Hand-over note, after the visit to the catalogue firm.

They sell field equipment to surveyors, quarries and university geography departments. Their buyers map sites too large for a multicopter and have no runway. They want a fixed-wing survey drone that takes off and lands vertically, with a stand for showroom display and for rigging. They expect to sell 100 a year.

**Flying**
- Payload 1 kg: a mapping camera that looks straight down, held by four M3 screws on a 62 mm square.
- At least 20 m/s on the wing, for 30 minutes, between a vertical take-off and a vertical landing (two minutes of hover in all), with a fifth of the battery left.
- Ready to fly at no more than 12 kg.
- Batteries at 22.2 V, to suit the chargers their buyers own.
- Summer sun at 40 °C and a passing shower.
- All motors must stop by radio and by hand, even if the autopilot hangs.

**Fitting in**
- It lands on the raised pad they already sell: 300 mm wide, 500 mm long, 400 mm high.
- Rigged span at most 2.4 m, for their marked take-off square.
- Taken apart, no piece longer than 1.25 m, so that it goes in an estate car.
- The stand's base may cover 650 x 450 mm. It must hold the aircraft with one wing off.

**Money**
They want to list it at about 9,000 euros without the camera. Tooling for the whole airframe must stay under 8,000 euros, since the shape may change after the first season.

**Their means**
An ordinary light-engineering workshop with machining, sheet work, welding, woodwork, plastics forming, printing, painting and electronics assembly. Regular suppliers do castings, mouldings, composites, plating, springs and circuit boards.

---

## What hover and cruise ask for

The mass budget is 9.0 kg for the aircraft with its payload and 8.5 kg for the stand, 17.5 kg together. The chosen skins and frames push the aircraft to an estimated 10.7 kg with leads, so I size for that: 10.7 x 9.81 = 105 N.

The planform is about 0.76 m². At 22 m/s the wing needs a lift coefficient of 105 / (0.5 x 1.225 x 22² x 0.76) = 0.47, which is moderate.

## Placing rotors round a nose-heavy wing

A tailless wing must balance ahead of its neutral point. The estimate is 188 mm ahead of the booms' middle, a margin of 25 mm. With rotors 450 mm fore and aft, the front pair of pods carries (450 + 188) / 900 = 71%, or 37 N a pod. Each rear pod carries 15 N.

| Choice | Option | Outcome |
|---|---|---|
| Stability | Tail on the booms, behind the rear rotors | Booms of 450 + 704 + about 150 = 1,300 mm; over the 1.25 m limit |
| | **Tailless, reflexed sections** | 900 mm booms |
| Drives | Tilting rotors | Each tilt needs bearings, a lock and flexing power leads |
| | **Fixed lift rotors and a pusher** | Nothing tilts |
| Lift | Four single rotors centred on the balance point | Rear discs lie 76 mm over the wing |
| | Four singles on these booms | A front motor needs about 480 W in hover; at rated torque it gives 420 W |
| | **Coaxial pairs in front, singles behind** | Six equal motors |
| Skins | Laid-up laminate | Lighter, but six moulds and hours of lay-up for each aircraft |
| | **Formed plastic sheet** | Cheap plugs; heavier |

The booms stand 1,000 mm apart. The 508 mm rotors then clear the 356 mm pusher by 68 mm in plan. Each front pair counter-rotates and the two sides mirror each other, so the torques cancel.

## Motors against their loads

A front pair in hover needs ideally 37^1.5 / √(2 x 1.225 x 0.203) = 320 W. At two-thirds efficiency that is 240 W a rotor at about 4,200 rpm.

| Axis | Needs | Has |
|---|---|---|
| Front lift rotor, hover | 0.55 N m | 0.7 N m rated |
| Front lift rotor, 70 N a pair | 1.03 N m | 1.05 N m peak, for seconds; too close for an estimate, so torque at full lift is to be measured |
| Pusher, 670 W drawn, four fifths at the shaft, 8,000 rpm | 0.64 N m | 0.9 N m rated |
| Elevon, full dynamic pressure at 26 m/s | 414 Pa x 0.331 x 0.047 x 0.0235 m = 0.15 N m | 0.5 N m rated |

All motors drive their propellers directly. Each lift shaft runs in two 6 x 13 x 5 ball bearings.

## Carrying lift through a removable wing

Each wing slides onto two carbon joiners, 19.9 and 9.9 mm across and 110 mm apart, and one M4 screw locks it. At full lift a boom pulls up with 99 N, 188 mm ahead of the rear joiner. If the skins take no twist, the main joiner carries 169 N up and the rear one 70 N down. At the seam, 215 mm inboard of the boom:

- main: 169 x 215 / 256 mm³ = 142 MPa
- rear: 70 x 215 / 55 mm³ = 274 MPa

A failed rear rotor is worse: at 12 kg the front pod alone then lifts 59 N, 340 mm ahead of the main joiner. The rear one carries 59 x 340 / 110 = 182 N down, or 182 x 215 / 55 = 711 MPa. Before release, either the skins must be shown to take enough of that twist, or this joiner needs a thicker wall.

The thin rear joiner is the one to load-test.

The boom is a 35 x 33 mm carbon tube. Its weakest section is the cable slot, which leaves about 480 mm³: 70 N x 302 mm / 480 = 44 MPa. Bonded aluminium bushes keep the saddle bolts from crushing it. The front pods clamp it over 26 mm and the rear ones over 18 mm, each across a 4 mm pin.

## Trimming without a tail

The sections rise toward the trailing edge so that the elevons sit near neutral in cruise. Pack and camera lie in the nose. Five steel discs on one screw set the balance, by about 2 mm each.

The wing gains about 0.08 of lift coefficient a degree. So it flies 0.33 / 0.08 = 4° nose up at 26 m/s and 0.47 / 0.08 = 6° at 22 m/s, and a camera square to the wing would look that far ahead. Its rails lean 5° the other way, which leaves about 1°. Rails and belly port lie far enough aft for the leaning camera to clear the battery stop. A 1 mm washer under two of the dampers, 48 mm from the other two, alters the angle by 1.2°.

Servo arm, rod and horn form a parallelogram with 17 mm arms. The elevon is fixed endwise at its inner hinge and floats at the outer one. Over 40 K it grows about 331 x 0.0001 x 40 = 1.3 mm, within a 2 mm gap. The outer wing spar is bonded in three ribs and slides in the other three, because the plastic skins grow and the carbon doesn't.

## Shapes without moulds

The tooling limit rules out injection tools and laminate moulds. Single curved pieces go to powder printing, flat ones to the laser.

| Pieces | Material | Process | What it asks |
|---|---|---|---|
| Body shells, wing skins | ASA, 0.9 mm as formed | Formed over plugs, routed, painted | Split near the chord plane, so each half lifts off |
| Elevons, winglets, hatches, servo covers, cowl, rear pod bases | PA12 | Powder printing, painted | Thin walls; pivots reamed |
| Root ribs, hatch frames, joining strips, lugs, servo frames, rods, probe well, cable ducts, plug shelf, latch slider, trim seat, peg fittings | PA12 | Powder printing | Room for adhesive |
| Longerons, bulkheads, firewall, battery floor and stop, deck, ribs, hinge spars | Birch plywood, 3 mm; firewall 6 mm | Laser | Slots and tabs that locate each other |
| Pod halves, covers, clamp caps, saddles | 6061-T6 | Milled, anodised | Cutter radii in pockets |
| Boom bushes, propeller adapter, stand peg | 6061-T6 | Turned, anodised | Round forms |
| Camera plate, pusher mount; rails | 6061-T6 | Laser; sawn angle | Flat blanks; one section |
| Stand plate and arm; post | 6061-T6 | Laser; plasma-cut and milled | Countersinks; tapped ends |
| Stand foot, bolsters | PA12 | Powder printing, painted | Follow plate and belly |
| Trim discs; latch cover | Mild steel; acetal | Laser | Flat |
| Latch and hatch springs | Stainless 304 | Coiled | |
| Power board | FR4, six layers | Etched, assembled | Heavy inner copper |

Motors, controllers, propellers, servos, carbon tubes, battery, camera and avionics are bought.

## Current, signals and stopping

A 25 Ah pack, six cells in series and five abreast, feeds the power board. The peak is 6 x 36 + 50 = 266 A against the pack's 300 A. Each lift controller has its own pair of leads and two 40 A contacts in the root plug. Each motor has its own fuse on the board, 60 A for a lift motor and 80 A for the pusher. In a hot hull they keep about three quarters of that, 45 and 60 A, which is over the peaks of 36 and 50 A. A tighter fuse could drop the aircraft; these blow only on a short, which stops that motor anyway. Leads run through the wing ribs and a duct into the boom. The pod covers take the controllers' heat.

A gate on the board passes all seven motor signals. It opens only when the arming switch in the starboard wing tip and the radio receiver both allow it; the autopilot has no say. The elevons keep working. The switch has a two-pole plug of its own at the wing root, as the root plug's signal contacts are all taken. That plug latches, since a break there stops the motors in flight too. Its lead has 300 mm to spare, as it is plugged in before the wing slides 271 mm over the main joiner; the slack is fed back through the wing's root rib.

## Building, servicing and standing

1. Slot the plywood frame together, bond it into the lower shell and close the upper one.
2. Fit electronics and camera through the two hatches, and the pusher through the tail.
3. Bond the arming switch to the starboard wing frame, and the wing frames and hinged elevons between the skins, then add winglets and servos.
4. Build the pods on the booms, bolt the booms under the wings, push in the arming switch's plug at the starboard root, and slide the wings on.

The nose hatch has magnets and a latch for battery changes. The rear one has hooks and a screw, as the compass lies below it.

On the stand, a 20 mm peg stands about 40 mm deep in a socket in the belly. With one wing off it resists about 9 N m, or 12 MPa at its threaded end. A short rear peg stops the aircraft turning.

## Check against the hand-over note

The model that follows lacks the legs and the pad sensor named below; both hold up its release.

| Target | Verdict |
|---|---|
| 1 kg camera, M3 on 62 mm, looking straight down | Mount met; view planned within about 1° of straight down, as the rails lean 5° against the nose-up cruise; angle to be tested |
| 20 m/s | To be tested; planned at 22 to 26 m/s |
| 30 minutes, a fifth left | To be tested with the legs, whose drag and weight add to the 30 A; without them (25 x 0.8 - 2.5) Ah / 30 A = 35 minutes |
| 12 kg | To be weighed with legs and pad sensor; the estimate is 10.7 kg as modelled, which leaves 1.3 kg for them |
| 22.2 V | Met, 6 x 3.7 V; the buyers must still be asked which plug and charge setting their chargers have |
| 40 °C sun, shower | To be tested; the hull sheds rain and drains but isn't watertight |
| Stop without autopilot | Met, by radio through the gate on the board and by hand through the switch in the starboard wing tip. It lies 375 mm from the nearest rotor's disc, where one in the belly would lie between the turning rotors; reaching it on the pad is to be tested |
| 300 mm pad | Fits, with 96 mm to each lower rotor. Landing isn't met: a satellite fix errs by a metre or more, so a sensor must home on the pad. Its kind, its window in the belly and the pad's mark have to be worked out; landing accuracy in wind to be tested |
| Span 2.4 m | Met, 2.11 m |
| Pieces 1.25 m | Met with the lift blades turned across the booms; the longest is the main joiner, 1,112 mm |
| Stand 650 x 450 mm, one wing off | Met, about 545 x 365 mm; 9 N m against at least 20 N m to tip. The 11 N m left is only about 12 N at the wing tip, 0.89 m outside the plate's edge, so four 9 mm holes take screws or pegs that fix the plate to plinth or ground; that comes before any rigging |
| 100 a year | Not shown; the printing and assembly hours for two aircraft a week have to be worked out |
| 9,000 euros; 8,000 euros tooling | Not costed, so both stay open; parts and labour for one aircraft, and the six forming plugs, must be priced before release |

Weak spots: the aircraft is 1.7 kg over its own budget, has no legs and can't land safely off a pad. Legs on the hull, out of the camera's view, must hold the rotors off the ground, with their feet further inside the pad's edge than a landing may err; height and weight have to be worked out. Its balance margin is small, 13 mm without the camera; ballast for flights without it, and the balance with legs fitted, have to be worked out. The rear rotors have no partner if one fails: the autopilot must then land on the other five, with half the weight, 59 N at 12 kg, on the front pod of that side. Its motors then need 0.55 x 59 / 37 = 0.88 N m, over their rated 0.7, so control and heat are to be proved on a tether, once the rear joiner is settled. On a short, a motor's fuse must clear before the pack's protection board cuts off all the motors; that is to be tested.

design.py (build123d, millimetres) builds the pieces and their assembly, and ends with product, the parts list, where each made piece names the folder of its shop programs. Part 1 of 4:

FILE: design.py
"""Tailless lift-and-cruise drone on its display stand: six lift rotors on two booms, a pusher and two elevons.
x runs along the span (port is +x), y aft, z up. Airframe pieces are drawn on the wing's chord plane, which AIR places."""

import functools
import math

from build123d import *


# Layout
BOOM_X, POD_Y, BOOM_Z = 500, 450, 410
WING_Z, INCIDENCE = 438, 2.5
SEAM_X, WINGLET_X, TAIL_Y, COWL_Y = 285, 975, 372, 425
THRUST_Z, COWL_D = -25, 76
COWL_WALL, COWL_RIM, COWL_FLANGE, COWL_PEG, COWL_PEG_X, COWL_PEG_Z = 1.6, 2.2, (7, 2), 5, 64.5, -1.5

# Skins
WALL, SHEET = 0.9, 1.02  # as formed and as bought (0.040 in)
BOND, SEAM_GAP, HATCH_GAP = 0.2, 0.25, 0.5
INSIDE = WALL + BOND
PARTING = 0.08  # half the bond line between upper and lower skins
EDGE = 0.8  # half the trailing edge's thickness
LEAN = 0.03  # draft at the leading edge
STRIP_LAP, STRIP_WALL, STRIP_Z, NOSE_X = 10, 1.2, 9.5, 46  # joining strips inside the leading edges

# Table of offsets: x, leading edge, trailing edge, five heights, five depths; they stand at these roots of the chord
# The sections are reflexed toward the trailing edge, so that the wing trims in cruise with its elevons near neutral
STATIONS = (0, 0.15, 0.35, 0.55, 0.75, 0.9, 1)
BODY_ROWS = [
    (0, -595, 570, 29.5, 75, 95, 78, 42, 37, 66, 70, 71, 64.5),
    (30, -584, 540, 28, 73, 93.5, 77.5, 40.5, 36, 64.5, 69.5, 69.5, 60),
    (58, -549, 420, 22.5, 64.5, 86, 75, 47, 31.5, 59.5, 66, 66, 58.5),
    (80, -507, 358, 18.5, 54, 73, 63, 39.5, 27, 52.5, 58.5, 56.5, 48.5),
    (102, -469, 310, 14.5, 41, 55, 47, 27.5, 22, 42.5, 47, 42.5, 34),
    (130, -429, 251, 11, 30, 41, 35.5, 19.5, 17, 32.5, 34.5, 29.5, 21.5),
    (170, -376, 185, 9.5, 23.5, 33, 29.5, 13.5, 13, 25.5, 25.5, 20, 15.5),
    (225, -313, 127, 8, 19, 27.5, 24.5, 11, 10, 20.5, 20.5, 15.5, 11.5),
    (290, -256, 90, 7.5, 17, 23.5, 20.5, 9.5, 7.5, 16.5, 17, 13, 9.5),
]
WING_ROOT = (370, -226, 84, 7, 16, 21, 17.5, 7.5, 7, 14.5, 15.5, 12.5, 9)
WING_TIP = (970, -116, 83, 5, 9.5, 11.5, 8.5, 3.5, 3.5, 7, 8, 6.5, 5)
# Winglet: x, z, cant, leading edge, trailing edge, thickness as a share of the tip's
WINGLET_ROWS = [(992, -1, 3, -106, 83, 1), (1012, -1, 18, -64, 86, 0.92), (1029, 10, 45, -14, 97, 0.78), (1041, 28, 60, 22, 110, 0.62),
                (1049, 47, 66, 50, 121, 0.48), (1054, 61, 67, 68, 127, 0.34), (1056, 68, 67, 112, 131, 0.12)]
SPIGOT, TIP_SCREW, WINGLET_WALL = 22, (963, -42), 1.2

# Hatches: corners (x, y, radius) of the port half
NOSE_HATCH = [(40, -556, 40), (88, -475, 160), (98, -305, 70), (62, -267, 45)]
REAR_HATCH = [(87, -119, 42), (85, 128, 45), (42, 183, 45)]
HATCH_WALL, LEDGE, FRAME_LAP, LAP_DEPTH, FRAME_DEPTH, GASKET_DEPTH, FOAM = 1, 8, 7, 2.6, 4.5, 3.2, 3
HATCH_RIB, FRAME_LIP, HATCH_RIB_PITCH = (1.4, 6), (2.2, 10), 50  # thickness and depth
NOSE_MAGNETS = [(0, -540), (40, -526), (-40, -526)]
HOOK_X, HOOK_W, HOOK_Z, HOOK_REACH = 25, 12, 79, 8
HATCH_SCREW_Y, HATCH_SCREW_Z = 166, 65.8
HATCH_BOSS, HATCH_BOSS_Z = 11, 60
MAGNET_D, MAGNET_H = 8, 3
LATCH_Y, LATCH_W, LATCH_TRAVEL = -256, 28, 5.5
LATCH_Z, LATCH_SCREW_X, LATCH_BITE = 77, 20, 3.5
SPRING_D, SPRING_WIRE, SPRING_FITTED, SPRING_FREE = 6.5, 0.6, 23.5, 28
NOSE_LIFTER, REAR_LIFTER, LIFTER_FITTED, LIFTER_FREE = (20, -280, 77), (0, 152, 52.5), 13, 22  # the feet of the springs that raise the hatches

# Body frame
PLY, FIREWALL, SLOT = 3, 6, 3.2
LONGERON_X, LONGERON_TOP, LAP_Z = 60, 20, -15
NOSE_FRAME_Y, MAIN_FRAME_Y, TAIL_FRAME_Y = -510, -219, 203
FLOOR_Z, FLOOR_END, FLOOR_TABS, DECK_TABS, DECK_END, TAB = -41, -364, (-437, -380), (-55, 55, 140), 162, 24
DECK_Z = LONGERON_TOP + PLY
BATTERY, BATTERY_NOSE, BATTERY_HUMP, STRAP_YS, STRAP_W = (111, 137, 76), (11, 19), (70, 42, 14), (-474, -408), 20
BATTERY_Y = NOSE_FRAME_Y + 0.5 + BATTERY[1] / 2
STOP_Y, STOP_TAB_Z = BATTERY_Y + BATTERY[1] / 2 + 0.5 + PLY, -12
TRIM_Y, TRIM_Z, TRIM_D, TRIM_T, TRIM_DISCS = -570, -5, 40, 6, 5
PLUG, PLUG_PITCH, PLUG_EARS, PLUG_FLANGE = (13, 22, 26), 13, 34, (41, 2.5)
PLUG_X, PLUG_Y, PLUG_Z, SENSOR_Y = 66, -327, 42, -268
WELL_X, WELL_D, WELL_ROOF = 75, 16, 3
PROBE_Y, PROBE_Z, PROBE_MAST = -440, -36, 24  # where the belly rises to the nose, so that the probe stays clear of the landing pad
PROBE = (-WELL_X, PROBE_Y)
BOARD, BOARD_RADIUS, BOARD_Y, BOARD_T, STANDOFF_H = (110, 96), 4, -54, 2.4, 8
BOARD_HOLES = [(x, y) for x in (-50, 50) for y in (-43, 43)]
BOARD_Z = DECK_Z + STANDOFF_H
BATTERY_PADS, TERMINAL, TERMINAL_HOLE, LUG_T, LUG_REACH = [(22, -37), (-22, -37)], (12, 12, 7.5), 5.5, 1.5, 22
OUTLET, OUTLET_PITCH, OUTLET_HOLE, OUTLET_X, OUTLET_YS, PUSHER_OUTLET = (8, 16, 8), 7.2, 4.5, 46, (-27, -8, 11), (22, 20)  # XT60
OUTLETS = [*[(k * OUTLET_X, y, 0) for k in (1, -1) for y in OUTLET_YS], (*PUSHER_OUTLET, 90)]  # x, y, angle
FUSE, FUSE_X, PUSHER_FUSE = (11, 5, 4), 35, (6, 20)  # each beside its outlet
WING_PORT, AUTOPILOT_PORTS, PUSHER_PORT, STOP_PORTS = (43, 31), [(-4, 42), (-27, 42)], (37, 42), [(-38, 42), (16, 42)]
BATTERY_LEAD, PUSHER_LEAD, POD_LEAD = 7.5, 4.5, 3.5  # 6, 12 and 14 AWG over their silicone
AUTOPILOT_Y, GNSS_AT, PUSHER_ESC_AT, RADIO_AT, RECEIVER_Y, PAD_H = 36, (-33, 135), (42, 55), (-42, 36), 88, 5
CAMERA, CAMERA_Y, CAMERA_PORT, CAMERA_SCREWS, LENS = (86, 80, 86), -320.5, 64, 62, (66, 38)
CAMERA_TILT, PORT_Y = 5, -317.5  # against the nose-up cruise; the port lies where the lens's axis leaves the belly
RAIL_Z, RAIL, RAIL_WALL, RAIL_L, RAIL_SCREW_Y, RAIL_SCREW_Z = -34, 15, 2, 64, 12, -9
DAMPER_X, DAMPER_Y, DAMPER_H, PAYLOAD_T = 50.5, 24, 10, 2
VENT_X, VENT_Y = 22, -430
MOUNT_X, MOUNT_Z, MOUNT_T, MOUNT_EAR, PHASE_X, PHASE_D = 26, 15, 3, 4, 18, 11
MOUNT_HOLES = [(a * MOUNT_X, b * MOUNT_Z) for a in (-1, 1) for b in (-1, 1)]
TEE_NUT = (4.5, 5, 12, 0.8)  # barrel and flange, each as diameter and length

# Wing structure: tubes as y, z, outside, bore
MAIN, REAR, OUTER = (-110, 2.5, 22, 20), (0, 1, 12, 10), (-70, 1.6, 12, 10)
ROOT_LAP, ROOT_WEB, ROOT_FLANGE, THROAT = 14, 2.2, 1.6, 4
RIB_XS, RIBS = (385, 485, 560, 650, 810, 948), "ABCDEF"
SOCKET_END, REAR_SOCKET_END, MAIN_BUFFER, REAR_BUFFER = RIB_XS[2], 546, 4, 10
# Joiners as outside, bore, length: they float between foam buffers, which give 2 a side; the main one enters the wing 20 before the rear one
MAIN_JOINER, REAR_JOINER = (MAIN[3] - 0.1, 18, 2 * (SOCKET_END - MAIN_BUFFER)), (REAR[3] - 0.1, 8, 2 * (REAR_SOCKET_END - REAR_BUFFER))
ROOT_PLUG_Y, ROOT_PLUG_Z, ROOT_PLUG_HOLES, ROOT_PLUG_GAP, FLOAT = -165, 2, 63.5, 3.3, 0.8  # D-sub 13W6, shell C
ROOT_FLANGE_SIZE, ROOT_BODY, EYELET, CONTACTS = (69.3, 12.5, 0.8), (56, 10.8), (5.5, 0.6), (-24, -17, -10, 10, 17, 24)
LOCK_X, LOCK_Y = 277, -54
LOCK_Z, TONGUE_Z = 20.5, 14
SWITCH, SWITCH_AT, SWITCH_REACH = (8, 14, 7), (4 - RIB_XS[5], -4, -4), 4.2  # on the starboard wing's last rib, 375 from the nearest rotor's disc
SWITCH_PLUG = (-28, 2, 10)  # y, z, diameter
DUCT_Y, DUCT = -155, (16, 30)
SADDLE_W, SADDLE_L, SADDLE_H, SADDLE_FOOT, SADDLE_BOLT_Y, SADDLE_WALL, LEAD_IN = 18, 46, 29, 15.5, 17, 2, 0.5
BUSH_D, BUSH_BORE, BUSH_FLANGE, BUSH_TOP = 8, 5.3, (11, 1.5), 18

# Elevons
ELEVON_X0, ELEVON_X1, HINGE_Y, HINGE_Z, THROW = 630, 961, 36, -0.6, 25
ELEVON_GAPS, COVE = (1, 2), 4.5
ELEVON_WALL = 0.9
HINGE_SPAR_Y, LUG_W, HINGE_BORE, HINGE_DEPTH = 25, 7, 3.06, 9
HORN_BORE, ROD_PIN = 2.5, 2.47  # reamed H7 in horn, fork and servo arm, on a shoulder of 2.5 f9
SERVO_X, SERVO_Y, HORN = 706, -16, 17
SERVO_LUGS, SERVO_LUG_X = (-25, 11), -9
SERVO_BAY, SERVO_BAY_W = (688, -23), 62
BAY_SCREWS = [(SERVO_BAY[0] + a * 27, SERVO_BAY[1] + b * 27) for a in (-1, 1) for b in (-1, 1)]

# Booms and pods
BOOM_D, BOOM_BORE = 35, 33
POD_R, POD_H, POD_FRONT, POD_REAR, POD_FLANGE, COLLAR_D, COLLAR_Y = 33, 23, -34, 42, (34.5, 8), 40, 33.5
POD_WALL, POD_FLOOR, POD_SEAT_Y, POD_PIN_Y, POD_WINDOW = 1.5, 2.5, 16, 28, 33
POD_SPLIT, POD_LAND_Y, CAP_Y = 0.3, -15, 24  # the halves meet ahead of POD_LAND_Y and stand apart round the boom
FRONT_LUGS = [(26, POD_FRONT, 2), (32, -28, 4), (32, -23.5, 3), (24, -15, 0)]
REAR_LUGS = [(24, 22, 0), (27.5, 32, 4), (27.5, 37.5, 4), (20.5, POD_REAR, 2)]
POD_EARS = ((27.5, -25.5), (23, 34.5))
COVER, COVER_EDGE, COVER_SCREW = (52, 44, 5), 3, (20, 16)
COVER_POCKET = (34, 38, 3.5)
LEAD_HOLE, LEAD_D, ESC_X = (8, -24.5), 10, 8
SKIRT_D, SKIRT_H = 64, 18
MOTOR_PCD, MOTOR_BASE = 30, 6  # 4 x M4 on 30
MOTOR_HOLES = [(MOTOR_PCD / 2 * math.cos(a), MOTOR_PCD / 2 * math.sin(a)) for a in map(math.radians, (45, 135, 225, 315))]
LIFT_MOTOR, PUSHER_MOTOR = (67, 24, 24, 28), (48, 38, 12, 14)  # diameter, height, slots, magnets

# Rotors
HUB_W, HUB_PIVOT, HUB_BASE, HUB_GAP, HUB_PLATE, HUB_BLOCK = 20, 16, 7.5, 6, 4.5, 13
HUB_RECESS, HUB_FLUTE = (20, 5, 1.5), (3.5, 4)
HUB_SCREW_Y, PILOT = 6, (4, 3)  # 2 x M3 at 12 round a 4 pilot
BLADE_ROOT, BLADE_EYE, LAND = 4.5, 18, 0.4
BLADE_BUSH, SHIM, WAVE = 6, 0.8, 0.7
FOLD = 102  # a blade's swing each way, until it meets the hub
HUB_Z = POD_H + LIFT_MOTOR[1]
BLADE_Z = HUB_Z + HUB_BASE + HUB_GAP / 2
# Blade: radius, chord, leading edge ahead of the axis, pitch angle, thickness, share of it above the chord
BLADE_ROWS = [(20, 14, 7, 0, 4, 0.5), (26, 14, 7, 0, 4, 0.5), (32, 15, 7.5, 0, 4, 0.5), (42, 30, 12, 21, 4.2, 0.7), (56, 47, 17, 24, 4.2, 0.8), (74, 53, 19, 21, 4.2, 0.85),
              (102, 44, 16, 15.5, 3.7, 0.85), (140, 36, 13, 11.5, 3, 0.85), (187, 28, 10, 8.5, 2.4, 0.85), (228, 22, 8, 7, 1.9, 0.85), (248, 17, 6, 6.5, 1.6, 0.85), (254, 6, 0, 6, 1.2, 0.85)]
PROP_ROWS = [(9, 16, 8, 10, 8, 0.5), (20, 18, 8, 30, 7, 0.6), (42, 34, 14, 42, 5.5, 0.7), (72, 38, 16, 29, 4.2, 0.8), (110, 32, 13, 20, 3.2, 0.8),
             (150, 22, 8, 15, 2.2, 0.8), (172, 15, 5, 13, 1.6, 0.8), (178, 6, 1, 13, 1.2, 0.8)]
ADAPTER_D, ADAPTER_L, ADAPTER_STUD, ADAPTER_BORE, SET_SCREW_Z, PROP_HUB = 18, 34, 26, 17, 7, 12
PROP_ANGLE = 8
# Rotors as name, side, end, up, angle as drawn, sense seen from above (1 anticlockwise). Each front pair counter-rotates and the two sides mirror each other
ROTORS = [("front port upper", 1, -1, 1, -1, 1), ("front port lower", 1, -1, -1, 4, -1), ("front starboard upper", -1, -1, 1, 64, -1),
          ("front starboard lower", -1, -1, -1, -8, 1), ("rear port", 1, 1, 1, -8, -1), ("rear starboard", -1, 1, 1, 1, 1)]

# Stand
PLATE, PLATE_T, PLATE_EDGE = [(120, -262, 14), (186, 176, 40), (50, 284, 40)], 12, 2
PLATE_HOLES = [(k * x, y) for k in (-1, 1) for x, y in ((100, -242), (155, 165))]  # for M8 screws or pegs, to plinth or ground
POST_T, POST_FOOT, POST_TOP, POST_KNEE = 30, (148, 262), (-8, 84), 28
FOOT_H, FOOT_REACH, FOOT_REAR = 20, 32, 17
FOOT_SCREWS, ARM_SCREWS = (170, 240), (24, 68)
ARM, ARM_Y, ARM_Z, BOLSTER, BOLSTER_YS, DOWEL_X, DOWEL_D = (60, 388, 8), -64, -85, (90, 36), (-239, 112), 20, 8
FELT, PEG_PLAY, PEG_TIP, FUNNEL_D, REAR_SLOT = 2.5, 0.5, 4, 28, 22
FRONT_PEG, REAR_PEG = (20, -22, -8), (16, -67, -58)  # diameter, heights of shoulder and tip

AIR = Pos(0, 0, WING_Z) * Rot(-INCIDENCE, 0, 0)
CUT, KEEP = Mode.SUBTRACT, Mode.INTERSECT
X, Y, Z = Vector(1, 0, 0), Vector(0, 1, 0), Vector(0, 0, 1)


# Plain features

def block(x0, x1, y0, y1, z0, z1, mode=Mode.ADD):
    add(Solid.make_box(x1 - x0, y1 - y0, z1 - z0, Plane((x0, y0, z0))), mode=mode)


def rod(start, way, d, length, mode=Mode.ADD):
    add(Solid.make_cylinder(d / 2, length, Plane(start, z_dir=way)), mode=mode)


def countersink(top, way, d, head):
    add(Solid.make_cone(head / 2, d / 2, (head - d) / 2, Plane(top, z_dir=way)), mode=CUT)


def cone(start, way, d0, d1, length, mode=Mode.ADD):
    add(Solid.make_cone(d0 / 2, d1 / 2, length, Plane(start, z_dir=way)), mode=mode)


def prism(sketch, z0, z1):
    return Part([Solid.extrude(Pos(0, 0, z0) * f, Z * (z1 - z0)) for f in sketch.faces()])


def rounded(corners):
    """A face through corners (x, y, radius)."""
    with BuildSketch() as s:
        Polygon(*[c[:2] for c in corners], align=None)
        for x, y, r in corners:
            if r:
                fillet(s.vertices().sort_by_distance((x, y, 0))[0], r)
    return s.sketch


def symmetric(corners, grow=0):
    """The face that the port half's corners and their mirror images enclose, grown all round."""
    face = rounded([*corners, *[(-x, y, r) for x, y, r in corners[::-1]]]).face()
    return Face(face.outer_wire().offset_2d(grow)) if grow else face


def band(corners, outer, inner):
    return symmetric(corners, outer) - symmetric(corners, inner)


def spline(points):
    return Edge.make_spline([Vector(p) for p in points], parameters=list(range(len(points))))


def closed(curve, *corners):
    """A wire of one curve and straight lines from its end, over the corners, to its start."""
    way = [curve @ 1, *map(Vector, corners), curve @ 0]
    return Wire([curve, *[Edge.make_line(a, b) for a, b in zip(way, way[1:])]])


def lens(upper, lower):
    """A wire of two curves that run the same way, joined at both ends."""
    return Wire([spline(upper), Edge.make_line(upper[-1], lower[-1]), spline(lower[::-1]), Edge.make_line(lower[0], upper[0])])


def steps(a, b, n):
    return [a + (b - a) * k / n for k in range(n + 1)]


def mirrored(piece):
    with BuildPart() as p:
        add(piece.mirror(Plane.YZ))
    return p.part


# The airframe's surface

def fair(rows, t):
    """The row at t of the smooth curve that the rows control."""
    i = min(int(t), len(rows) - 4)
    f = t - i
    weights = ((1 - f) ** 3, 3 * f**3 - 6 * f * f + 4, -3 * f**3 + 3 * f * f + 3 * f + 1, f**3)
    return [sum(w * v for w, v in zip(weights, column)) / 6 for column in zip(*rows[i:i + 4])]


def faired(rows, n):
    """n + 1 rows on a smooth curve from the first row to the last."""
    before, after = ([2 * a - b for a, b in zip(*pair)] for pair in (rows[:2], rows[:-3:-1]))
    return [fair([before, *rows, after], t) for t in steps(0, len(rows) - 1, n)]


def solve(f, low, high):
    """Where the rising function f passes zero."""
    for _ in range(32):
        mid = (low + high) / 2
        low, high = (mid, high) if f(mid) < 0 else (low, mid)
    return mid


ROWS = [(-BODY_ROWS[1][0], *BODY_ROWS[1][1:]), *BODY_ROWS,
        *[[a + (b - a) * f for a, b in zip(WING_ROOT, WING_TIP)] for f in (0, 0.2, 0.6, 1, 1.4, 1.8)]]


@functools.cache
def row(x):
    return fair(ROWS, solve(lambda t: fair(ROWS, t)[0] - abs(x), 0, len(ROWS) - 3))


def surface(x, s, side):
    """y and distance from the chord plane at the root s of the chord; side 1 is the top, -1 the underside."""
    _, front, rear, *offsets = row(x)
    heights = (0, *(offsets[:5] if side > 0 else offsets[5:]), EDGE)
    z = sum(h * math.prod((s - b) / (a - b) for b in STATIONS if b != a) for a, h in zip(STATIONS, heights))
    return front + (rear - front) * s * (s + LEAN) / (1 + LEAN), z


def skin(x, s, side, depth):
    """The point that lies depth under the outside."""
    y, z = surface(x, s, side)
    ys, zs = (a - b for a, b in zip(surface(x, s + 1e-4, side), surface(x, s - 1e-4, side)))
    yx, zx = (a - b for a, b in zip(surface(x + 0.5, s, side), surface(x - 0.5, s, side)))
    run = math.hypot(ys, zs)
    inward = depth * math.hypot(1, (yx * zs - zx * ys) / run) / run
    return x, y + zs * inward, side * (z - ys * inward)


def root_at(x, y, side, depth):
    return solve(lambda s: skin(x, s, side, depth)[1] - y, 0, 1)


def height(x, y, side=1, depth=0):
    return skin(x, root_at(x, y, side, depth), side, depth)[2]


@functools.cache
def under(side, depth, x0, x1, s0=-0.012, s1=1):
    """All that lies depth or more inside one side's skin, from x0 to x1 and a little past the chord plane."""
    count = max(round((x1 - x0) / (14 if x0 < 200 else 45)), 3)
    sections = []
    for x in steps(x0, x1, count):
        points = [skin(x, s, side, depth) for s in steps(s0, s1, max(round(22 * (s1 - s0)), 6))]
        floor = -side * (10 + depth)
        sections.append(closed(spline(points), (x, points[-1][1] + 2 + depth, floor), (x, points[0][1] - 2 - depth, floor)))
    return Solid.make_loft(sections)


def aerofoil(x, depth, end):
    """The section at x, depth inside the skins, from the nose to y = end."""
    top, bottom = ([skin(x, s, side, depth) for s in steps(0, root_at(x, end, side, depth), 16)] for side in (1, -1))
    return closed(spline([*top[:0:-1], (x, max(top[0][1], bottom[0][1]), 0), *bottom[1:]]))


def strip(x, depth, y0, y1):
    """The section at x between y0 and y1, depth inside the skins."""
    return lens(*[[(x, y, height(x, y, side, depth)) for y in steps(y0, y1, 4 + int(y1 - y0) // 25)] for side in (1, -1)])


def across(ys, half, side, depth, n=24):
    """x and z across the body, on the line that stays depth inside the skin at each of ys."""
    return [(x, side * min(side * height(x, y, side, depth) for y in ys)) for x in steps(-half, half, n)]


def world(point):
    return (AIR * Pos(point)).position



BODY_SPAN, WING_SPAN = (-SEAM_X - 6, SEAM_X + 6), (SEAM_X - 6, WINGLET_X + 6)
WING_ENDS = (SEAM_X + SEAM_GAP, WINGLET_X - SEAM_GAP)


def body_openings(side):
    with BuildSketch() as s:
        if side > 0:
            add([symmetric(NOSE_HATCH), symmetric(REAR_HATCH)])
            with Locations((0, LATCH_Y + 6.25)):
                RectangleRounded(LATCH_W + 2, 13.5, 2.5)
            with Locations((LOCK_X, LOCK_Y), (-LOCK_X, LOCK_Y)):
                Circle(4.75)
        else:  # camera port, holes for probe and the stand's pegs, and cooling inlets
            with Locations((0, PORT_Y)):
                Circle(CAMERA_PORT / 2)
            with Locations(PROBE):
                Circle(WELL_D / 2)
            with Locations((0, BOLSTER_YS[0])):
                Circle(FUNNEL_D / 2)
            with Locations((0, BOLSTER_YS[1])):
                SlotOverall(REAR_SLOT + 0.4, REAR_PEG[0] + PEG_PLAY + 0.4, rotation=90)
            with Locations((VENT_X, VENT_Y), (-VENT_X, VENT_Y)):
                SlotOverall(30, 10)
    return s.sketch


def wing_openings(side):
    with BuildSketch() as s:
        with Locations((ELEVON_X0 - ELEVON_GAPS[0], HINGE_Y - COVE)):
            RectangleRounded(ELEVON_X1 - ELEVON_X0 + sum(ELEVON_GAPS), 70, 1.2, align=Align.MIN)
        if side < 0:  # windows for the saddles, the cable duct and the servo
            with Locations((BOOM_X, MAIN[0] + 1), (BOOM_X, REAR[0] + 1)):
                RectangleRounded(SADDLE_W + 1.5, SADDLE_L + 3, 1.5)
            with Locations((BOOM_X, DUCT_Y)):
                SlotOverall(DUCT[1] + 3.6, DUCT[0] + 3.6, rotation=90)
            with Locations(SERVO_BAY):
                RectangleRounded(SERVO_BAY_W + 0.8, SERVO_BAY_W + 0.8, 4.4)
    return s.sketch


def shell(side, span, x0, x1, openings):
    z0, z1 = sorted((side * PARTING, side * 120))
    with BuildPart() as p:
        add(under(side, 0, *span))
        add(under(side, WALL, span[0] - 2, span[1] + 2, -0.014, 1.01), mode=CUT)
        block(x0, x1, -700, TAIL_Y - SEAM_GAP, z0, z1, KEEP)
        add(prism(openings, -130, 130), mode=CUT)
    return p.part


def make_upper_shell():
    return shell(1, BODY_SPAN, SEAM_GAP - SEAM_X, SEAM_X - SEAM_GAP, body_openings(1))


def make_lower_shell():
    return shell(-1, BODY_SPAN, SEAM_GAP - SEAM_X, SEAM_X - SEAM_GAP, body_openings(-1))


@functools.cache
def make_upper_skin_port():
    return shell(1, WING_SPAN, *WING_ENDS, wing_openings(1))


@functools.cache
def make_lower_skin_port():
    with BuildPart() as p:
        add(shell(-1, WING_SPAN, *WING_ENDS, wing_openings(-1)))
        rod((*TIP_SCREW, 0), -Z, 2.5, 20, CUT)
    return p.part


def make_upper_skin_starboard():
    return mirrored(make_upper_skin_port())


def make_lower_skin_starboard():
    """Has a hole for the arming switch's button."""
    with BuildPart() as p:
        add(mirrored(make_lower_skin_port()))
        rod((*SWITCH_AT[:2], 0), -Z, 5, 20, CUT)
    return p.part


def winglet_section(x, z, cant, front, rear, share, wall=0):
    """The tip's aerofoil, scaled and canted; with wall, the room inside it."""
    up, (_, y0, y1, *_) = Vector(-math.sin(math.radians(cant)), 0, math.cos(math.radians(cant))), row(WINGLET_X)
    s0, s1 = (0.2, 0.93) if wall else (0, 1)

    def point(s, side):
        y, h = surface(WINGLET_X, s, side)
        return Vector(x, front + (rear - front) * (y - y0) / (y1 - y0), z) + up * side * (h * share + 0.6 * (1 - share) * min(8 * s, 1) - wall)
    top, bottom = ([point(s, side) for s in steps(s0, s1, 12)] for side in (1, -1))
    return lens(top, bottom) if wall else closed(spline([*top[:0:-1], *bottom]))


@functools.cache
def make_winglet_port():
    rows = faired([(WINGLET_X, 0, 0, *row(WINGLET_X)[1:3], 1), *WINGLET_ROWS], 21)
    with BuildPart() as p:
        add(Solid.make_loft([winglet_section(*r) for r in rows]))
        add(Solid.make_loft([winglet_section(WINGLET_X + 2, *rows[0][1:], WINGLET_WALL), *[winglet_section(*r, WINGLET_WALL) for r in rows[1:15]]]), mode=CUT)
        extrude(Face(aerofoil(WINGLET_X, INSIDE, HINGE_SPAR_Y - 1)), SPIGOT, dir=-X)
        rod((WINGLET_X - SPIGOT, *OUTER[:2]), X, OUTER[2] + BOND, SPIGOT + 4, CUT)
        rod((*TIP_SCREW, 1), -Z, 1.8, 10, CUT)
        for y0, y1 in ((-100, -80), (-60, TIP_SCREW[1] - 5), (TIP_SCREW[1] + 5, 18)):
            extrude(Face(strip(WINGLET_X + 4, 3, y0, y1)), SPIGOT + 5, dir=-X, mode=CUT)
    return p.part


def make_winglet_starboard():
    return mirrored(make_winglet_port())


def make_tail_cowl():
    """Runs from the body's last section to a ring round the motor; the gap between them lets the cooling air out."""
    def section(y, blend, depth):
        half, r = solve(lambda x: TAIL_Y + 6 * depth + 1 - row(x)[2], 0, 150), COWL_D / 2 - depth
        sides = []
        for side in (1, -1):
            turns = steps(math.pi / 2 - side * 0.4 + 0.03, 0, 7)
            ring = [(r * math.sin(t), THRUST_Z + side * r * math.cos(t)) for t in (*[-t for t in turns], *turns[-2::-1])]
            ring[0], ring[-1] = [(k * r * math.cos(0.4), THRUST_Z + r * math.sin(0.4) + side * 0.6) for k in (-1, 1)]
            sides.append([(x + (u - x) * blend, y, z + (v - z) * blend) for (x, z), (u, v) in zip(across([TAIL_Y], half, side, depth, 14), ring)])
        return lens(*sides)
    ys, blends = steps(TAIL_Y, COWL_Y, 3), (0, 0.1, 0.4, 1)
    with BuildPart() as p:
        add(Solid.make_loft([section(y, f, 0) for y, f in zip(ys, blends)]))
        add(Solid.make_loft([section(y + f - 0.5, f, COWL_WALL + f * (COWL_RIM - COWL_WALL)) for y, f in zip(ys, blends)]), mode=CUT)
        extrude(Face(section(TAIL_Y, 0, COWL_WALL - 0.4)), COWL_FLANGE[1], dir=Y)  # a flange and two pegs seat it on the firewall
        extrude(Face(section(TAIL_Y - 1, 0, COWL_FLANGE[0])), COWL_FLANGE[1] + 1.2, dir=Y, mode=CUT)
        for k in (-1, 1):
            rod((k * COWL_PEG_X, TAIL_Y, COWL_PEG_Z), -Y, COWL_PEG, FIREWALL - 2)
            cone((k * COWL_PEG_X, TAIL_Y - FIREWALL + 2, COWL_PEG_Z), -Y, COWL_PEG, COWL_PEG - 2, 1)
    return p.part


# Joining strips

def leading_edge(xs, depth, lap):
    """What lies depth inside the skins and within lap of the leading edge."""
    def curve(x, side):
        nose = solve(lambda s: side * skin(x, s, side, depth)[2] - 0.4, 0, 0.3)
        return [skin(x, s, side, depth) for s in steps(nose, root_at(x, row(x)[1] + lap, side, depth), 6)]
    return Solid.make_loft([lens(curve(x, 1), curve(x, -1)) for x in xs])


def joining_strip(x0, x1):
    xs = steps(x0, x1, round((x1 - x0) / (12 if x0 < SEAM_X else 35)))
    with BuildPart() as p:
        add(leading_edge([x0 - 1, *xs[1:-1], x1 + 1], WALL + BOND / 2, STRIP_LAP))
        add(leading_edge([x0 - 2, *xs[1:-1], x1 + 2], WALL + BOND / 2 + STRIP_WALL, STRIP_LAP + 1), mode=CUT)
        block(x0, x1, -700, 0, -STRIP_Z, STRIP_Z, KEEP)
    return p.part


@functools.cache
def make_body_strip_port():
    return joining_strip(NOSE_X, SEAM_X - ROOT_LAP - BOND)


@functools.cache
def make_inner_strip_port():
    return joining_strip(SEAM_X + ROOT_LAP + BOND, RIB_XS[3] - BOND)


@functools.cache
def make_outer_strip_port():
    return joining_strip(RIB_XS[3] + PLY + BOND, RIB_XS[5] - BOND)


def make_body_strip_starboard():
    return mirrored(make_body_strip_port())


def make_inner_strip_starboard():
    return mirrored(make_inner_strip_port())


def make_outer_strip_starboard():
    return mirrored(make_outer_strip_port())


def make_trim_seat():
    """Joins the shells round the nose, and carries the discs that set the balance."""
    with BuildPart() as boss:
        block(-TRIM_D / 2, TRIM_D / 2, TRIM_Y - 3, TRIM_Y, -STRIP_Z + 0.5, STRIP_Z - 0.5)
        for x in (2 - TRIM_D / 2, TRIM_D / 2 - 2):
            block(x - 1, x + 1, TRIM_Y - 30, TRIM_Y, -STRIP_Z + 0.5, STRIP_Z - 0.5)
        rod((0, TRIM_Y, TRIM_Z), -Y, 14, 30)
        add(leading_edge(steps(-TRIM_D, TRIM_D, 8), INSIDE + STRIP_WALL / 2, 40), mode=KEEP)
    with BuildPart() as p:
        add(joining_strip(BOND - NOSE_X, NOSE_X - BOND))
        add(boss.part)
        rod((0, TRIM_Y, TRIM_Z), -Y, 7, 10, CUT)
        rod((0, TRIM_Y, TRIM_Z), -Y, 6.4, 13, CUT)
    return p.part


def make_trim_disc():
    return tube(TRIM_D, 6.6, TRIM_T)


# Hatches, their frames and the latch

def nose(depth):
    return under(1, depth, -112 - depth, 112 + depth, 0.02 - depth / 500, 0.66 + depth / 500)


def spine(depth):
    return under(1, depth, -102 - depth, 102 + depth, 0.56 - depth / 500, 0.93 + depth / 500)


def magnet_z(x, y):
    return round(min(height(x + a, y + b, 1, FRAME_DEPTH) for a, b in ((6, 0), (-6, 0), (0, 6), (0, -6))) - 2)


def hatch(corners, patch, lifter, catch, magnets=()):
    with BuildSketch() as grid:  # ribs
        with Locations((0, (corners[0][1] + corners[-1][1]) / 2)):
            Rectangle(HATCH_RIB[0], 400)
            with GridLocations(0, HATCH_RIB_PITCH, 1, 5):
                Rectangle(200, HATCH_RIB[0])
        add(symmetric(corners, -LEDGE - 20), mode=KEEP)
    with BuildPart() as lugs:
        add(prism(grid.sketch, 0, 120))
        add(patch(HATCH_RIB[1]), mode=CUT)
        rod(lifter, Z, SPRING_D + 5, LIFTER_FITTED, CUT)
        add(catch)
        rod(Vector(lifter) + Z * LIFTER_FITTED, Z, SPRING_D + 1.5, 10)
        for x, y in magnets:
            rod((x, y, magnet_z(x, y)), Z, 11, 30)
        add(patch(WALL / 2), mode=KEEP)
    with BuildPart() as p:
        add(prism(symmetric(corners, -HATCH_GAP), 0, 120))
        add(patch(0), mode=KEEP)
        add(patch(HATCH_WALL), mode=CUT)
        add(lugs.part)
        for x, y in magnets:
            rod((x, y, magnet_z(x, y)), Z, MAGNET_D + BOND, MAGNET_H + BOND / 2, CUT)
    return p.part


def hatch_frame(corners, patch, lifter, case, magnets=(), roofs=()):
    """The ledge under a hatch, with a stiffening lip, a groove for its gasket and cups for its spring and magnets"""
    with BuildSketch() as plan:
        add([band(corners, FRAME_LAP, -LEDGE), *roofs])
    with BuildSketch() as lap:
        add(band(corners, FRAME_LAP + 1, 1))
        for roof in roofs:
            add(roof, mode=CUT)
    with BuildPart() as relief:
        add(prism(lap.sketch, 0, 120))
        add(patch(LAP_DEPTH), mode=KEEP)
    with BuildPart() as lugs:
        add(prism(band(corners, FRAME_LIP[0] + 0.5 - LEDGE, 0.5 - LEDGE), STRIP_Z + 1, 120))
        add(patch(FRAME_LIP[1]), mode=CUT)
        add(case)
        rod(Vector(lifter) - Z * 1.5, Z, SPRING_D + 3, LIFTER_FITTED - 2)
        for x, y in magnets:
            rod((x, y, magnet_z(x, y) - MAGNET_H - 1.5), Z, 20, 40)
        add(patch(FRAME_DEPTH - 0.8), mode=KEEP)
    with BuildPart() as groove:
        add(prism(band(corners, -2, -6), 0, 120))
        add(patch(GASKET_DEPTH), mode=CUT)
    with BuildPart() as p:
        add(prism(plan.sketch, STRIP_Z + 0.5, 120))
        add(patch(INSIDE), mode=KEEP)
        add(patch(FRAME_DEPTH), mode=CUT)
        add(relief.part, mode=CUT)
        add(lugs.part)
        add(groove.part, mode=CUT)
        rod(lifter, Z, SPRING_D + 0.4, LIFTER_FITTED, CUT)
        for x, y in magnets:
            rod((x, y, magnet_z(x, y)), Z, 11.6, 40, CUT)
            rod((x, y, magnet_z(x, y)), -Z, MAGNET_D + BOND, MAGNET_H, CUT)
    return p.part


def gasket(corners, patch):
    """Soft foam tape, drawn free: the hatch squeezes it by 30% with 17 N at most. The hull sheds rain and drains; it isn't watertight"""
    with BuildPart() as p:
        add(prism(band(corners, -2.5, -5.5), 0, 120))
        add(patch(GASKET_DEPTH - 0.1 - FOAM), mode=KEEP)
        add(patch(GASKET_DEPTH - 0.1), mode=CUT)
    return p.part


LATCH_FRONT = NOSE_HATCH[-1][1] - LEDGE + 0.5
LATCH_REAR, SPRING_Y, SPRING_Z = LATCH_Y + 25, LATCH_Y - 1.5, LATCH_Z + 4.7
HOOK_Y = REAR_HATCH[0][1] + LEDGE


def make_nose_hatch():
    """Magnets hold its front and the latch its rear; slid back, the latch lets a spring of 7 N raise the rear edge to a finger."""
    with BuildPart() as catch:
        block(-10, 10, LATCH_FRONT - 6.5, LATCH_FRONT - 1, LATCH_Z - 3.5, 110)
        block(-6.5, 6.5, LATCH_FRONT - 7, LATCH_FRONT, LATCH_Z + 0.3, LATCH_Z + 6.3, CUT)
    return hatch(NOSE_HATCH, nose, NOSE_LIFTER, catch.part, NOSE_MAGNETS)


def make_rear_hatch():
    """Two hooks hold its front and a screw its rear; unscrewed, it rises on a spring and slides aft. No magnet lies near the compass."""
    top, tip = HOOK_Z - 0.2, HOOK_Y - HOOK_REACH
    with BuildPart() as catch:
        for x in (-HOOK_X, HOOK_X):
            with BuildSketch(Plane.YZ.offset(x)):
                Polygon((tip, top - 3), (HOOK_Y + 5, top - 3), (HOOK_Y + 8, top + 20), (HOOK_Y + 1.5, top + 20), (HOOK_Y + 1.5, top), (tip + 1.5, top), (tip, top - 1), align=None)
            extrude(amount=HOOK_W / 2, both=True)
        rod((0, HATCH_SCREW_Y, HATCH_BOSS_Z), Z, HATCH_BOSS, 10)
    with BuildPart() as p:
        add(hatch(REAR_HATCH, spine, REAR_LIFTER, catch.part))
        rod((0, HATCH_SCREW_Y, HATCH_SCREW_Z), Z, 8.2, 3, CUT)
        rod((0, HATCH_SCREW_Y, HATCH_BOSS_Z), Z, 4.5, 10, CUT)
    return p.part


def make_nose_frame():
    half = LATCH_W / 2 + 0.3
    with BuildPart() as case:
        block(-25, 25, LATCH_FRONT, LATCH_REAR, LATCH_Z, 110)
        block(NOSE_LIFTER[0] - 4, NOSE_LIFTER[0] + 4, NOSE_LIFTER[1], LATCH_FRONT, LATCH_Z, LATCH_Z + 8)
    with BuildSketch() as roof:
        with Locations((0, LATCH_REAR - 18)):
            Rectangle(54, 39)
    with BuildPart() as p:
        add(hatch_frame(NOSE_HATCH, nose, NOSE_LIFTER, case.part, NOSE_MAGNETS, [roof.sketch]))
        block(-half, half, LATCH_Y - 10, LATCH_Y + 20, LATCH_Z, LATCH_Z + 9.5, CUT)
        block(-half, half, LATCH_Y, LATCH_Y + 6.5 + LATCH_TRAVEL, LATCH_Z, 110, CUT)
        block(-6.3, 6.3, LATCH_FRONT - 1, LATCH_Y, LATCH_Z, LATCH_Z + 5.8, CUT)
        block(-3.5, 3.5, LATCH_Y, SPRING_Y + SPRING_FITTED, LATCH_Z, SPRING_Z + 3.5, CUT)
        for x in (-LATCH_SCREW_X, LATCH_SCREW_X):
            rod((x, LATCH_Y, LATCH_Z), Z, 2.3, 9, CUT)
    return p.part


def make_rear_frame():
    front, rear, floor = HOOK_Y - HOOK_REACH - 0.5, REAR_HATCH[-1][1] - LEDGE + 0.5, REAR_LIFTER[2] - 1.5
    with BuildPart() as case:
        for x in (-HOOK_X, HOOK_X):  # pads that the hooks slide under
            with BuildSketch(Plane.YZ.offset(x)):
                Polygon((front, HOOK_Z), (HOOK_Y - 3, HOOK_Z), (HOOK_Y - 1, HOOK_Z + 1), (HOOK_Y - 1, 110), (front, 110), align=None)
            extrude(amount=HOOK_W / 2 + 2, both=True)
        block(-HATCH_BOSS / 2, HATCH_BOSS / 2, REAR_LIFTER[1], rear + 4, floor, HATCH_BOSS_Z)
        block(-HATCH_BOSS / 2, HATCH_BOSS / 2, rear + 0.5, rear + 4, floor, 110)
    with BuildPart() as p:
        add(hatch_frame(REAR_HATCH, spine, REAR_LIFTER, case.part))
        rod((0, HATCH_SCREW_Y, HATCH_BOSS_Z), -Z, 5, 6, CUT)
        rod((0, HATCH_SCREW_Y, HATCH_BOSS_Z), -Z, 4.4, 10, CUT)
    return p.part


def make_nose_gasket():
    return gasket(NOSE_HATCH, nose)


def make_rear_gasket():
    return gasket(REAR_HATCH, spine)


def make_latch_slider():
    half, tip, z = LATCH_W / 2, LATCH_FRONT - 1 - LATCH_BITE, LATCH_Z + 0.35
    with BuildPart() as p:
        block(-half, half, LATCH_Y - 10, LATCH_Y + 6.5, z, z + 9)
        with BuildSketch(Plane.XY.offset(z + 9)):
            with Locations((0, LATCH_Y + 3.5)):
                RectangleRounded(LATCH_W, 6, 2)
        extrude(amount=7.4)
        block(3 - half, half - 3, LATCH_Y + 2.2, LATCH_Y + 4, z + 14.9, z + 17, CUT)  # for a fingernail
        with BuildSketch(Plane.YZ):  # the bolt with its lead-ins
            Polygon((tip + 1.2, z), (LATCH_Y - 10, z), (LATCH_Y - 10, z + 5.3), (tip + 4, z + 5.3), (tip, z + 1.1), (tip, z + 0.7), align=None)
        extrude(amount=6, both=True)
        rod((0, SPRING_Y, SPRING_Z), Y, SPRING_D + 0.5, 10, CUT)
    return p.part


def make_latch_cover():
    with BuildPart() as p:
        with BuildSketch():
            with Locations((0, (LATCH_FRONT + LATCH_REAR) / 2)):
                RectangleRounded(50, LATCH_REAR - LATCH_FRONT, 3)
            with Locations((LATCH_SCREW_X, LATCH_Y), (-LATCH_SCREW_X, LATCH_Y), (LATCH_W / 3, LATCH_Y + 18)):  # the third hole drains rain behind the camera
                Circle(1.6, mode=CUT)
        extrude(amount=2)
    return p.part


def make_latch_spring():
    return tube(SPRING_D, SPRING_D - 2 * SPRING_WIRE, SPRING_FITTED)


def make_hatch_spring():
    return tube(SPRING_D, SPRING_D - 2 * SPRING_WIRE, LIFTER_FITTED)


# Elevons

def elevon_section(x, wall=0):
    top, bottom = ([(x, y, height(x, y, side, wall)) for y in steps(HINGE_Y, row(x)[2] - 15 * wall, 5)] for side in (1, -1))
    front = (x, HINGE_Y - (top[0][2] - bottom[0][2]) / 2, (top[0][2] + bottom[0][2]) / 2)
    return Wire([spline(top), Edge.make_line(top[-1], bottom[-1]), spline(bottom[::-1]), Edge.make_three_point_arc(bottom[0], front, top[0])])


@functools.cache
def make_elevon_port():
    eye = HINGE_Z - HORN
    with BuildPart() as p:
        add(Solid.make_loft([elevon_section(x) for x in (ELEVON_X0, ELEVON_X1)], True))
        for x0, x1 in ((ELEVON_X0 + 13, SERVO_X - 3), (SERVO_X + 3, ELEVON_X1 - 13)):
            add(Solid.make_loft([elevon_section(x, ELEVON_WALL) for x in (x0, x1)], True), mode=CUT)
        add(Solid.make_loft([strip(x, 1.5, HINGE_Y + 6, HINGE_Y + 20) for x in (ELEVON_X0 - 1, ELEVON_X1 + 1)], True), mode=CUT)
        with BuildSketch(Plane.YZ.offset(SERVO_X)):  # horn
            Polygon((HINGE_Y + 1, HINGE_Z - 5.1), (HINGE_Y - 2.9, eye + 0.8), (HINGE_Y + 2.4, eye - 1.8), (HINGE_Y + 18, HINGE_Z - 3.7), align=None)
            with Locations((HINGE_Y, eye)):
                Circle(3.2)
                Circle(HORN_BORE / 2, mode=CUT)
        extrude(amount=1.25, both=True)
        rod((ELEVON_X0, HINGE_Y, HINGE_Z), X, HINGE_BORE, HINGE_DEPTH, CUT)
        rod((ELEVON_X1, HINGE_Y, HINGE_Z), -X, HINGE_BORE, HINGE_DEPTH, CUT)
    return p.part


def make_elevon_starboard():
    return mirrored(make_elevon_port())


# Booms and pods

def tube(d, bore, length):
    with BuildPart() as p:
        with BuildSketch():
            Circle(d / 2)
            Circle(bore / 2, mode=CUT)
        extrude(amount=length)
    return p.part


SADDLE_YS = [world((0, y, z)).Y for y, z, *_ in (MAIN, REAR)]
BOLT_YS = [y + k * SADDLE_BOLT_Y for y in SADDLE_YS for k in (-1, 1)]
BOOM_DUCT_Y = world((0, DUCT_Y, -17)).Y


def make_boom():
    """Roll-wrapped carbon tube, ordered cut and drilled."""
    with BuildPart() as p:
        rod((0, -POD_Y, 0), Y, BOOM_D, 2 * POD_Y)
        rod((0, -POD_Y, 0), Y, BOOM_BORE, 2 * POD_Y, CUT)
        for y, d in [(POD_Y - POD_PIN_Y, 4.05), (POD_PIN_Y - POD_Y, 4.05), *[(y, BUSH_D + 0.1) for y in BOLT_YS]]:
            rod((0, y, -BOOM_D), Z, d, 2 * BOOM_D, CUT)
        with BuildSketch():
            with Locations((0, BOOM_DUCT_Y)):
                SlotOverall(DUCT[1] + 4.4, DUCT[0] + 3.8, rotation=90)
        extrude(amount=BOOM_D, mode=CUT)
    return p.part


def inside_corners(face):
    """The sharp corners that point into a face."""
    return [v for v in face.vertices() if sum(face.is_inside(Vector(v) + 0.05 * X.rotate(Axis.Z, a)) for a in range(1, 360, 10)) > 19]


def pod_outline(radius, corners):
    with BuildSketch() as s:
        Circle(radius)
        with Locations((0, POD_FRONT + 1)):
            Rectangle(POD_WINDOW, 4, align=(Align.CENTER, Align.MAX), mode=CUT)
        add(symmetric(corners))
        fillet(inside_corners(s.face()), 3.5)
    return s.sketch


def flange_outline():
    return pod_outline(POD_FLANGE[0], FRONT_LUGS + REAR_LUGS)


def wall_outline():
    return pod_outline(POD_R, [*FRONT_LUGS, (COLLAR_D / 2, 0, 0), (COLLAR_D / 2, POD_REAR, 0)])


def collar_outline(half, low):
    """The collar and its ears, seen along the boom."""
    with BuildSketch() as s:
        Circle(COLLAR_D / 2)
        Rectangle(2 * half, 2 * POD_FLANGE[1])
        fillet(inside_corners(s.face()), 3.2)
        with Locations((0, low)):
            Rectangle(3 * half, COLLAR_D, align=(Align.CENTER, Align.MAX), mode=CUT)
    return s.sketch


def pod_pocket(end=POD_SEAT_Y):
    """The room for controllers and leads, open toward the cover"""
    with BuildSketch() as s:
        Circle(POD_R - POD_WALL)
        with Locations((0, end)):
            Rectangle(2 * POD_R, 40, align=(Align.CENTER, Align.MIN), mode=CUT)
        fillet([v for v in s.vertices() if v.Y > 10], 4.2)
        with Locations((0, POD_FRONT)):
            RectangleRounded(POD_WINDOW, 24, 4.2)
    return s.sketch


def make_pod_half():
    """Carries a motor. In front two alike, one turned over, bear on each other at their front ears, and their rear ears squeeze the boom.
    Each has plain ears on one side and tapped ears on the other."""
    floor = POD_H - POD_FLOOR
    with BuildPart() as corners:
        block(-POD_R, POD_R, COLLAR_Y, POD_REAR, 0, POD_H)
        extrude(Plane.XZ.offset(-POD_REAR) * collar_outline(POD_R + 1, -1), POD_REAR, dir=-Y, mode=CUT)
    with BuildPart() as p:
        add(prism(flange_outline(), 0, POD_FLANGE[1]))
        add(prism(wall_outline(), POD_FLANGE[1], POD_H))
        add(corners.part, mode=CUT)
        block(-2 * POD_R, 2 * POD_R, POD_LAND_Y, POD_REAR, 0, POD_SPLIT, CUT)
        add(prism(pod_pocket(), 0, floor), mode=CUT)
        rod((0, 0, 0), Y, BOOM_D, POD_REAR, CUT)
        rod((0, POD_PIN_Y, 0), Z, 4.1, floor, CUT)
        for x, y in MOTOR_HOLES:
            rod((x, y, 0), Z, 4.5, POD_H, CUT)
        rod((*LEAD_HOLE, 0), Z, LEAD_D, POD_H, CUT)
        for (x, y), depth in zip(POD_EARS, (10, POD_FLANGE[1])):
            rod((x, y, 0), Z, 3.4, POD_H if y < 0 else depth, CUT)
            rod((-x, y, 0), Z, 3, depth, CUT)
        for x in (-COVER_SCREW[0], COVER_SCREW[0]):
            rod((x, POD_FRONT, COVER_SCREW[1]), Y, 2.5, 6.5, CUT)
    return p.part

def cap_outline():
    with BuildSketch() as s:
        add(collar_outline(REAR_LUGS[1][0], POD_SPLIT))
        Circle(BOOM_D / 2, mode=CUT)
    return s.sketch


def make_clamp_cap():
    """Takes the lower half's place round the boom at a rear pod, so that the clamp is all metal. Drawn lying: z runs along the boom"""
    x, y = POD_EARS[1]
    with BuildPart() as p:
        extrude(cap_outline(), POD_REAR - CAP_Y, dir=Z)
        for k, d in ((1, 3.4), (-1, 3)):
            rod((k * x, 0, POD_REAR - y), Y, d, POD_FLANGE[1], CUT)
        rod((0, 0, POD_REAR - POD_PIN_Y), Y, 4.1, COLLAR_D, CUT)
    return p.part


def make_pod_base():
    """The fairing under a rear pod, with a skirt in the lower motor's place. It carries no load; nylon, as weight at the tail costs balance."""
    floor, end, (ear_x, ear_y) = POD_H - POD_WALL, CAP_Y - 0.3, POD_EARS[0]
    with BuildPart() as p:
        add(prism(pod_outline(POD_FLANGE[0], FRONT_LUGS), 0, POD_FLANGE[1]))
        add(prism(pod_outline(POD_R, FRONT_LUGS), POD_FLANGE[1], POD_H))
        rod((0, 0, POD_H), Z, SKIRT_D, SKIRT_H)
        chamfer(p.edges().group_by(Axis.Z)[-1], 0.4)
        block(-2 * POD_R, 2 * POD_R, end, POD_REAR, 0, floor, CUT)
        add(prism(pod_pocket(end - POD_WALL), 0, floor), mode=CUT)
        rod((0, 0, 0), Y, BOOM_D + 0.6, POD_REAR, CUT)
        rod((0, 0, POD_H), Z, SKIRT_D - 2 * POD_WALL, SKIRT_H, CUT)
        rod((0, -POD_R / 3, 0), Z, 4, POD_H, CUT)  # drain
        rod((ear_x, ear_y, 0), Z, 3.4, POD_H, CUT)
        rod((-ear_x, ear_y, 0), Z, 4, 6, CUT)
        rod((-ear_x, ear_y, 0), Z, 3.4, 9, CUT)
        for x in (-COVER_SCREW[0], COVER_SCREW[0]):
            rod((x, POD_FRONT, COVER_SCREW[1]), Y, 3.5, 6.5, CUT)
    return p.part


COVER_HOLES = [(a * COVER_SCREW[0], b * COVER_SCREW[1]) for a in (-1, 1) for b in (-1, 1)]


def cover_outline():
    with BuildSketch() as s:
        RectangleRounded(*COVER[:2], 5)
    return s.sketch


def cover_pocket():
    with BuildSketch() as s:
        RectangleRounded(*COVER_POCKET[:2], 4.2)
    return s.sketch


def make_pod_cover():
    """Closes the pod, and is the heat sink of its controllers."""
    with BuildPart() as p:
        extrude(cover_outline(), COVER[2])
        fillet(p.edges().group_by(Axis.Z)[-1], COVER_EDGE)
        extrude(cover_pocket(), COVER_POCKET[2], mode=CUT)
        for x, y in COVER_HOLES:
            rod((x, y, 0), Z, 2.9, COVER[2], CUT)
    return p.part


# Outrunner motors, bought: base with bearing tube, wound stator, two bearings, bell with magnets and shaft

def bearing_zs(size):
    return 2, size[1] - 13.5


def motor_base(size):
    with BuildPart() as p:
        rod((0, 0, 0), Z, 42, MOTOR_BASE)
        rod((0, 0, 0), Z, 17, size[1] - 8.5)
        rod((0, 0, 0), Z, 11, size[1], CUT)
        rod((0, 0, 0), Z, 13, 7, CUT)
        rod((0, 0, bearing_zs(size)[1]), Z, 13, 6, CUT)
        for x, y in MOTOR_HOLES:
            rod((x, y, 0), Z, 4, MOTOR_BASE, CUT)
    return p.part


def motor_stator(size):
    d, h, slots, _ = size
    with BuildPart() as p:
        with BuildSketch(Plane.XY.offset(8)):
            Circle(d * 0.29)
            Circle(8.5, mode=CUT)
        extrude(amount=h - 17.5)
        with BuildSketch(Plane.YZ.offset(d * 0.27)) as coil:
            with Locations((0, h / 2)):
                SlotOverall(h - 10.5 - 2.5, d * 1.55 / slots, rotation=90)
        coil = Solid.extrude(coil.sketch.face(), X * (d * 0.23 - 4.5))
        with PolarLocations(0, slots):
            add(Pos(0, 0, 0.8) * coil)
    return p.part


def motor_bell(size):
    d, h, _, magnets = size
    r = d / 2
    with BuildPart() as p:
        with BuildSketch(Plane.XZ):
            Polygon((0, 0.8), (4, 0.8), (4, 1.9), (2.98, 1.9), (2.98, h - 8.4), (4, h - 8.4), (4, h - 8), (11, h - 8), (11, h - 2.5), (r - 1.5, h - 5.5), (r - 1.5, 2.5),
                    (r - 0.5, 2.5), (r - 0.5, h - 7), (r, h - 7), (r, h - 4), (r - 1, h - 3), (11, h), (0, h), align=None)
        revolve(axis=Axis.Z)
        with BuildSketch(Plane.XY.offset(h - 5.6)) as windows:
            Circle(r - 3)
            Circle(13, mode=CUT)
            with PolarLocations(r / 2, 6):
                Rectangle(r, 4.5, mode=CUT)
            fillet(windows.vertices(), 2)
        extrude(amount=6, mode=CUT)
        with BuildSketch(Plane.XY.offset(7.5)):
            with PolarLocations(r - 2.6, magnets):
                Rectangle(2.4, d * 2.1 / magnets)
        extrude(amount=h - 16)
    return p.part


def make_motor_bearing():
    return tube(13, 6, 5)


def make_lift_bell():
    with BuildPart() as p:
        add(motor_bell(LIFT_MOTOR))
        rod((0, 0, LIFT_MOTOR[1]), Z, PILOT[0] - 0.03, PILOT[1])
        chamfer(p.edges().group_by(Axis.Z)[-1], LEAD_IN)
        for y in (-HUB_SCREW_Y, HUB_SCREW_Y):
            rod((0, y, LIFT_MOTOR[1]), -Z, 3, 8, CUT)
    return p.part


def make_pusher_bell():
    h = PUSHER_MOTOR[1]
    with BuildPart() as p:
        add(motor_bell(PUSHER_MOTOR))
        rod((0, 0, h), Z, 5.98, ADAPTER_BORE - 2)
        block(2.5, 4, -3, 3, h + 2, h + ADAPTER_BORE, CUT)
    return p.part


# Rotors: folding carbon propellers, bought assembled and balanced

def hub_outline():
    with BuildSketch() as s:
        SlotCenterToCenter(2 * HUB_PIVOT, HUB_W)
    return s.sketch


def make_hub_base():
    with BuildPart() as p:
        extrude(hub_outline(), HUB_BASE)
        block(-HUB_BLOCK / 2, HUB_BLOCK / 2, -HUB_W / 2, HUB_W / 2, HUB_BASE, HUB_BASE + HUB_GAP)
        rod((0, 0, 0), Z, PILOT[0], HUB_BASE + HUB_GAP, CUT)
        countersink((0, 0, 0), Z, PILOT[0], PILOT[0] + 2 * LEAD_IN)
        for k in (-1, 1):
            for x in (-HUB_FLUTE[0], HUB_FLUTE[0]):
                rod((x, k * (HUB_W / 2 + 0.8), HUB_BASE / 2), Z, HUB_FLUTE[1], HUB_BASE / 2 + HUB_GAP, CUT)
            rod((k * HUB_PIVOT, 0, 0), Z, 4, HUB_BASE, CUT)
            rod((0, k * HUB_SCREW_Y, 0), Z, 3.2, HUB_BASE + HUB_GAP, CUT)
    return p.part


HUB_PLATE_HOLES = [*[(k * HUB_PIVOT, 0, 4.2, 9) for k in (-1, 1)], *[(0, k * HUB_SCREW_Y, 3.2, 6.72) for k in (-1, 1)]]


def make_hub_plate():
    with BuildPart() as p:
        extrude(hub_outline(), HUB_PLATE)
        chamfer(p.edges().group_by(Axis.Z)[-1], 0.6)
        with BuildSketch(Plane.XY.offset(HUB_PLATE)):
            SlotOverall(*HUB_RECESS[:2])
        extrude(amount=-HUB_RECESS[2], mode=CUT)
        for x, y, d, head in HUB_PLATE_HOLES:
            rod((x, y, 0), Z, d, HUB_PLATE, CUT)
            countersink((x, y, HUB_PLATE), -Z, d, head)
    return p.part


def blade_section(r, chord, lead, pitch, thick, share):
    slope, width = math.tan(math.radians(pitch)), chord * math.cos(math.radians(pitch))

    def point(s, part):
        y = lead - width * s * (s + 0.15) / 1.15
        return r, y, y * slope + math.copysign(LAND, part) + part * (thick - 2 * LAND) * 2.6 * s * (1 - s * s)
    return lens(*[[point(s, part) for s in steps(0, 1, 6)] for part in (share, share - 1)])


@functools.cache
def make_blade_ccw():
    """Folding blade, drawn about the rotor's axis."""
    with BuildPart() as p:
        add(Solid.make_loft([blade_section(*r) for r in faired(BLADE_ROWS, 27)]))
        rod((HUB_PIVOT, 0, -BLADE_ROOT / 2), Z, BLADE_EYE, BLADE_ROOT)
        rod((HUB_PIVOT, 0, -BLADE_ROOT), Z, BLADE_BUSH + 0.2, 2 * BLADE_ROOT, CUT)
    return p.part


def make_blade_cw():
    with BuildPart() as p:
        add(make_blade_ccw().mirror(Plane.XZ))
    return p.part


def make_propeller():
    blade = Solid.make_loft([blade_section(*r) for r in faired(PROP_ROWS, 21)]).mirror(Plane.XY)
    with BuildPart() as p:
        rod((0, 0, -PROP_HUB / 2), Z, 26, PROP_HUB)
        with PolarLocations(0, 2):
            add(blade)
        rod((0, 0, -PROP_HUB), Z, 8.1, 2 * PROP_HUB, CUT)
    return p.part


def make_prop_adapter():
    with BuildPart() as p:
        rod((0, 0, 0), Z, ADAPTER_D, ADAPTER_L)
        rod((0, 0, ADAPTER_L), Z, 8, ADAPTER_STUD)
        chamfer([e for e in p.edges().filter_by(GeomType.CIRCLE) if e.radius > 5 or e.center().Z > ADAPTER_L + 1], 0.8)
        rod((0, 0, 0), Z, 6, ADAPTER_BORE - 1, CUT)
        rod((0, 0, SET_SCREW_Z), X, 4, ADAPTER_D, CUT)
    return p.part
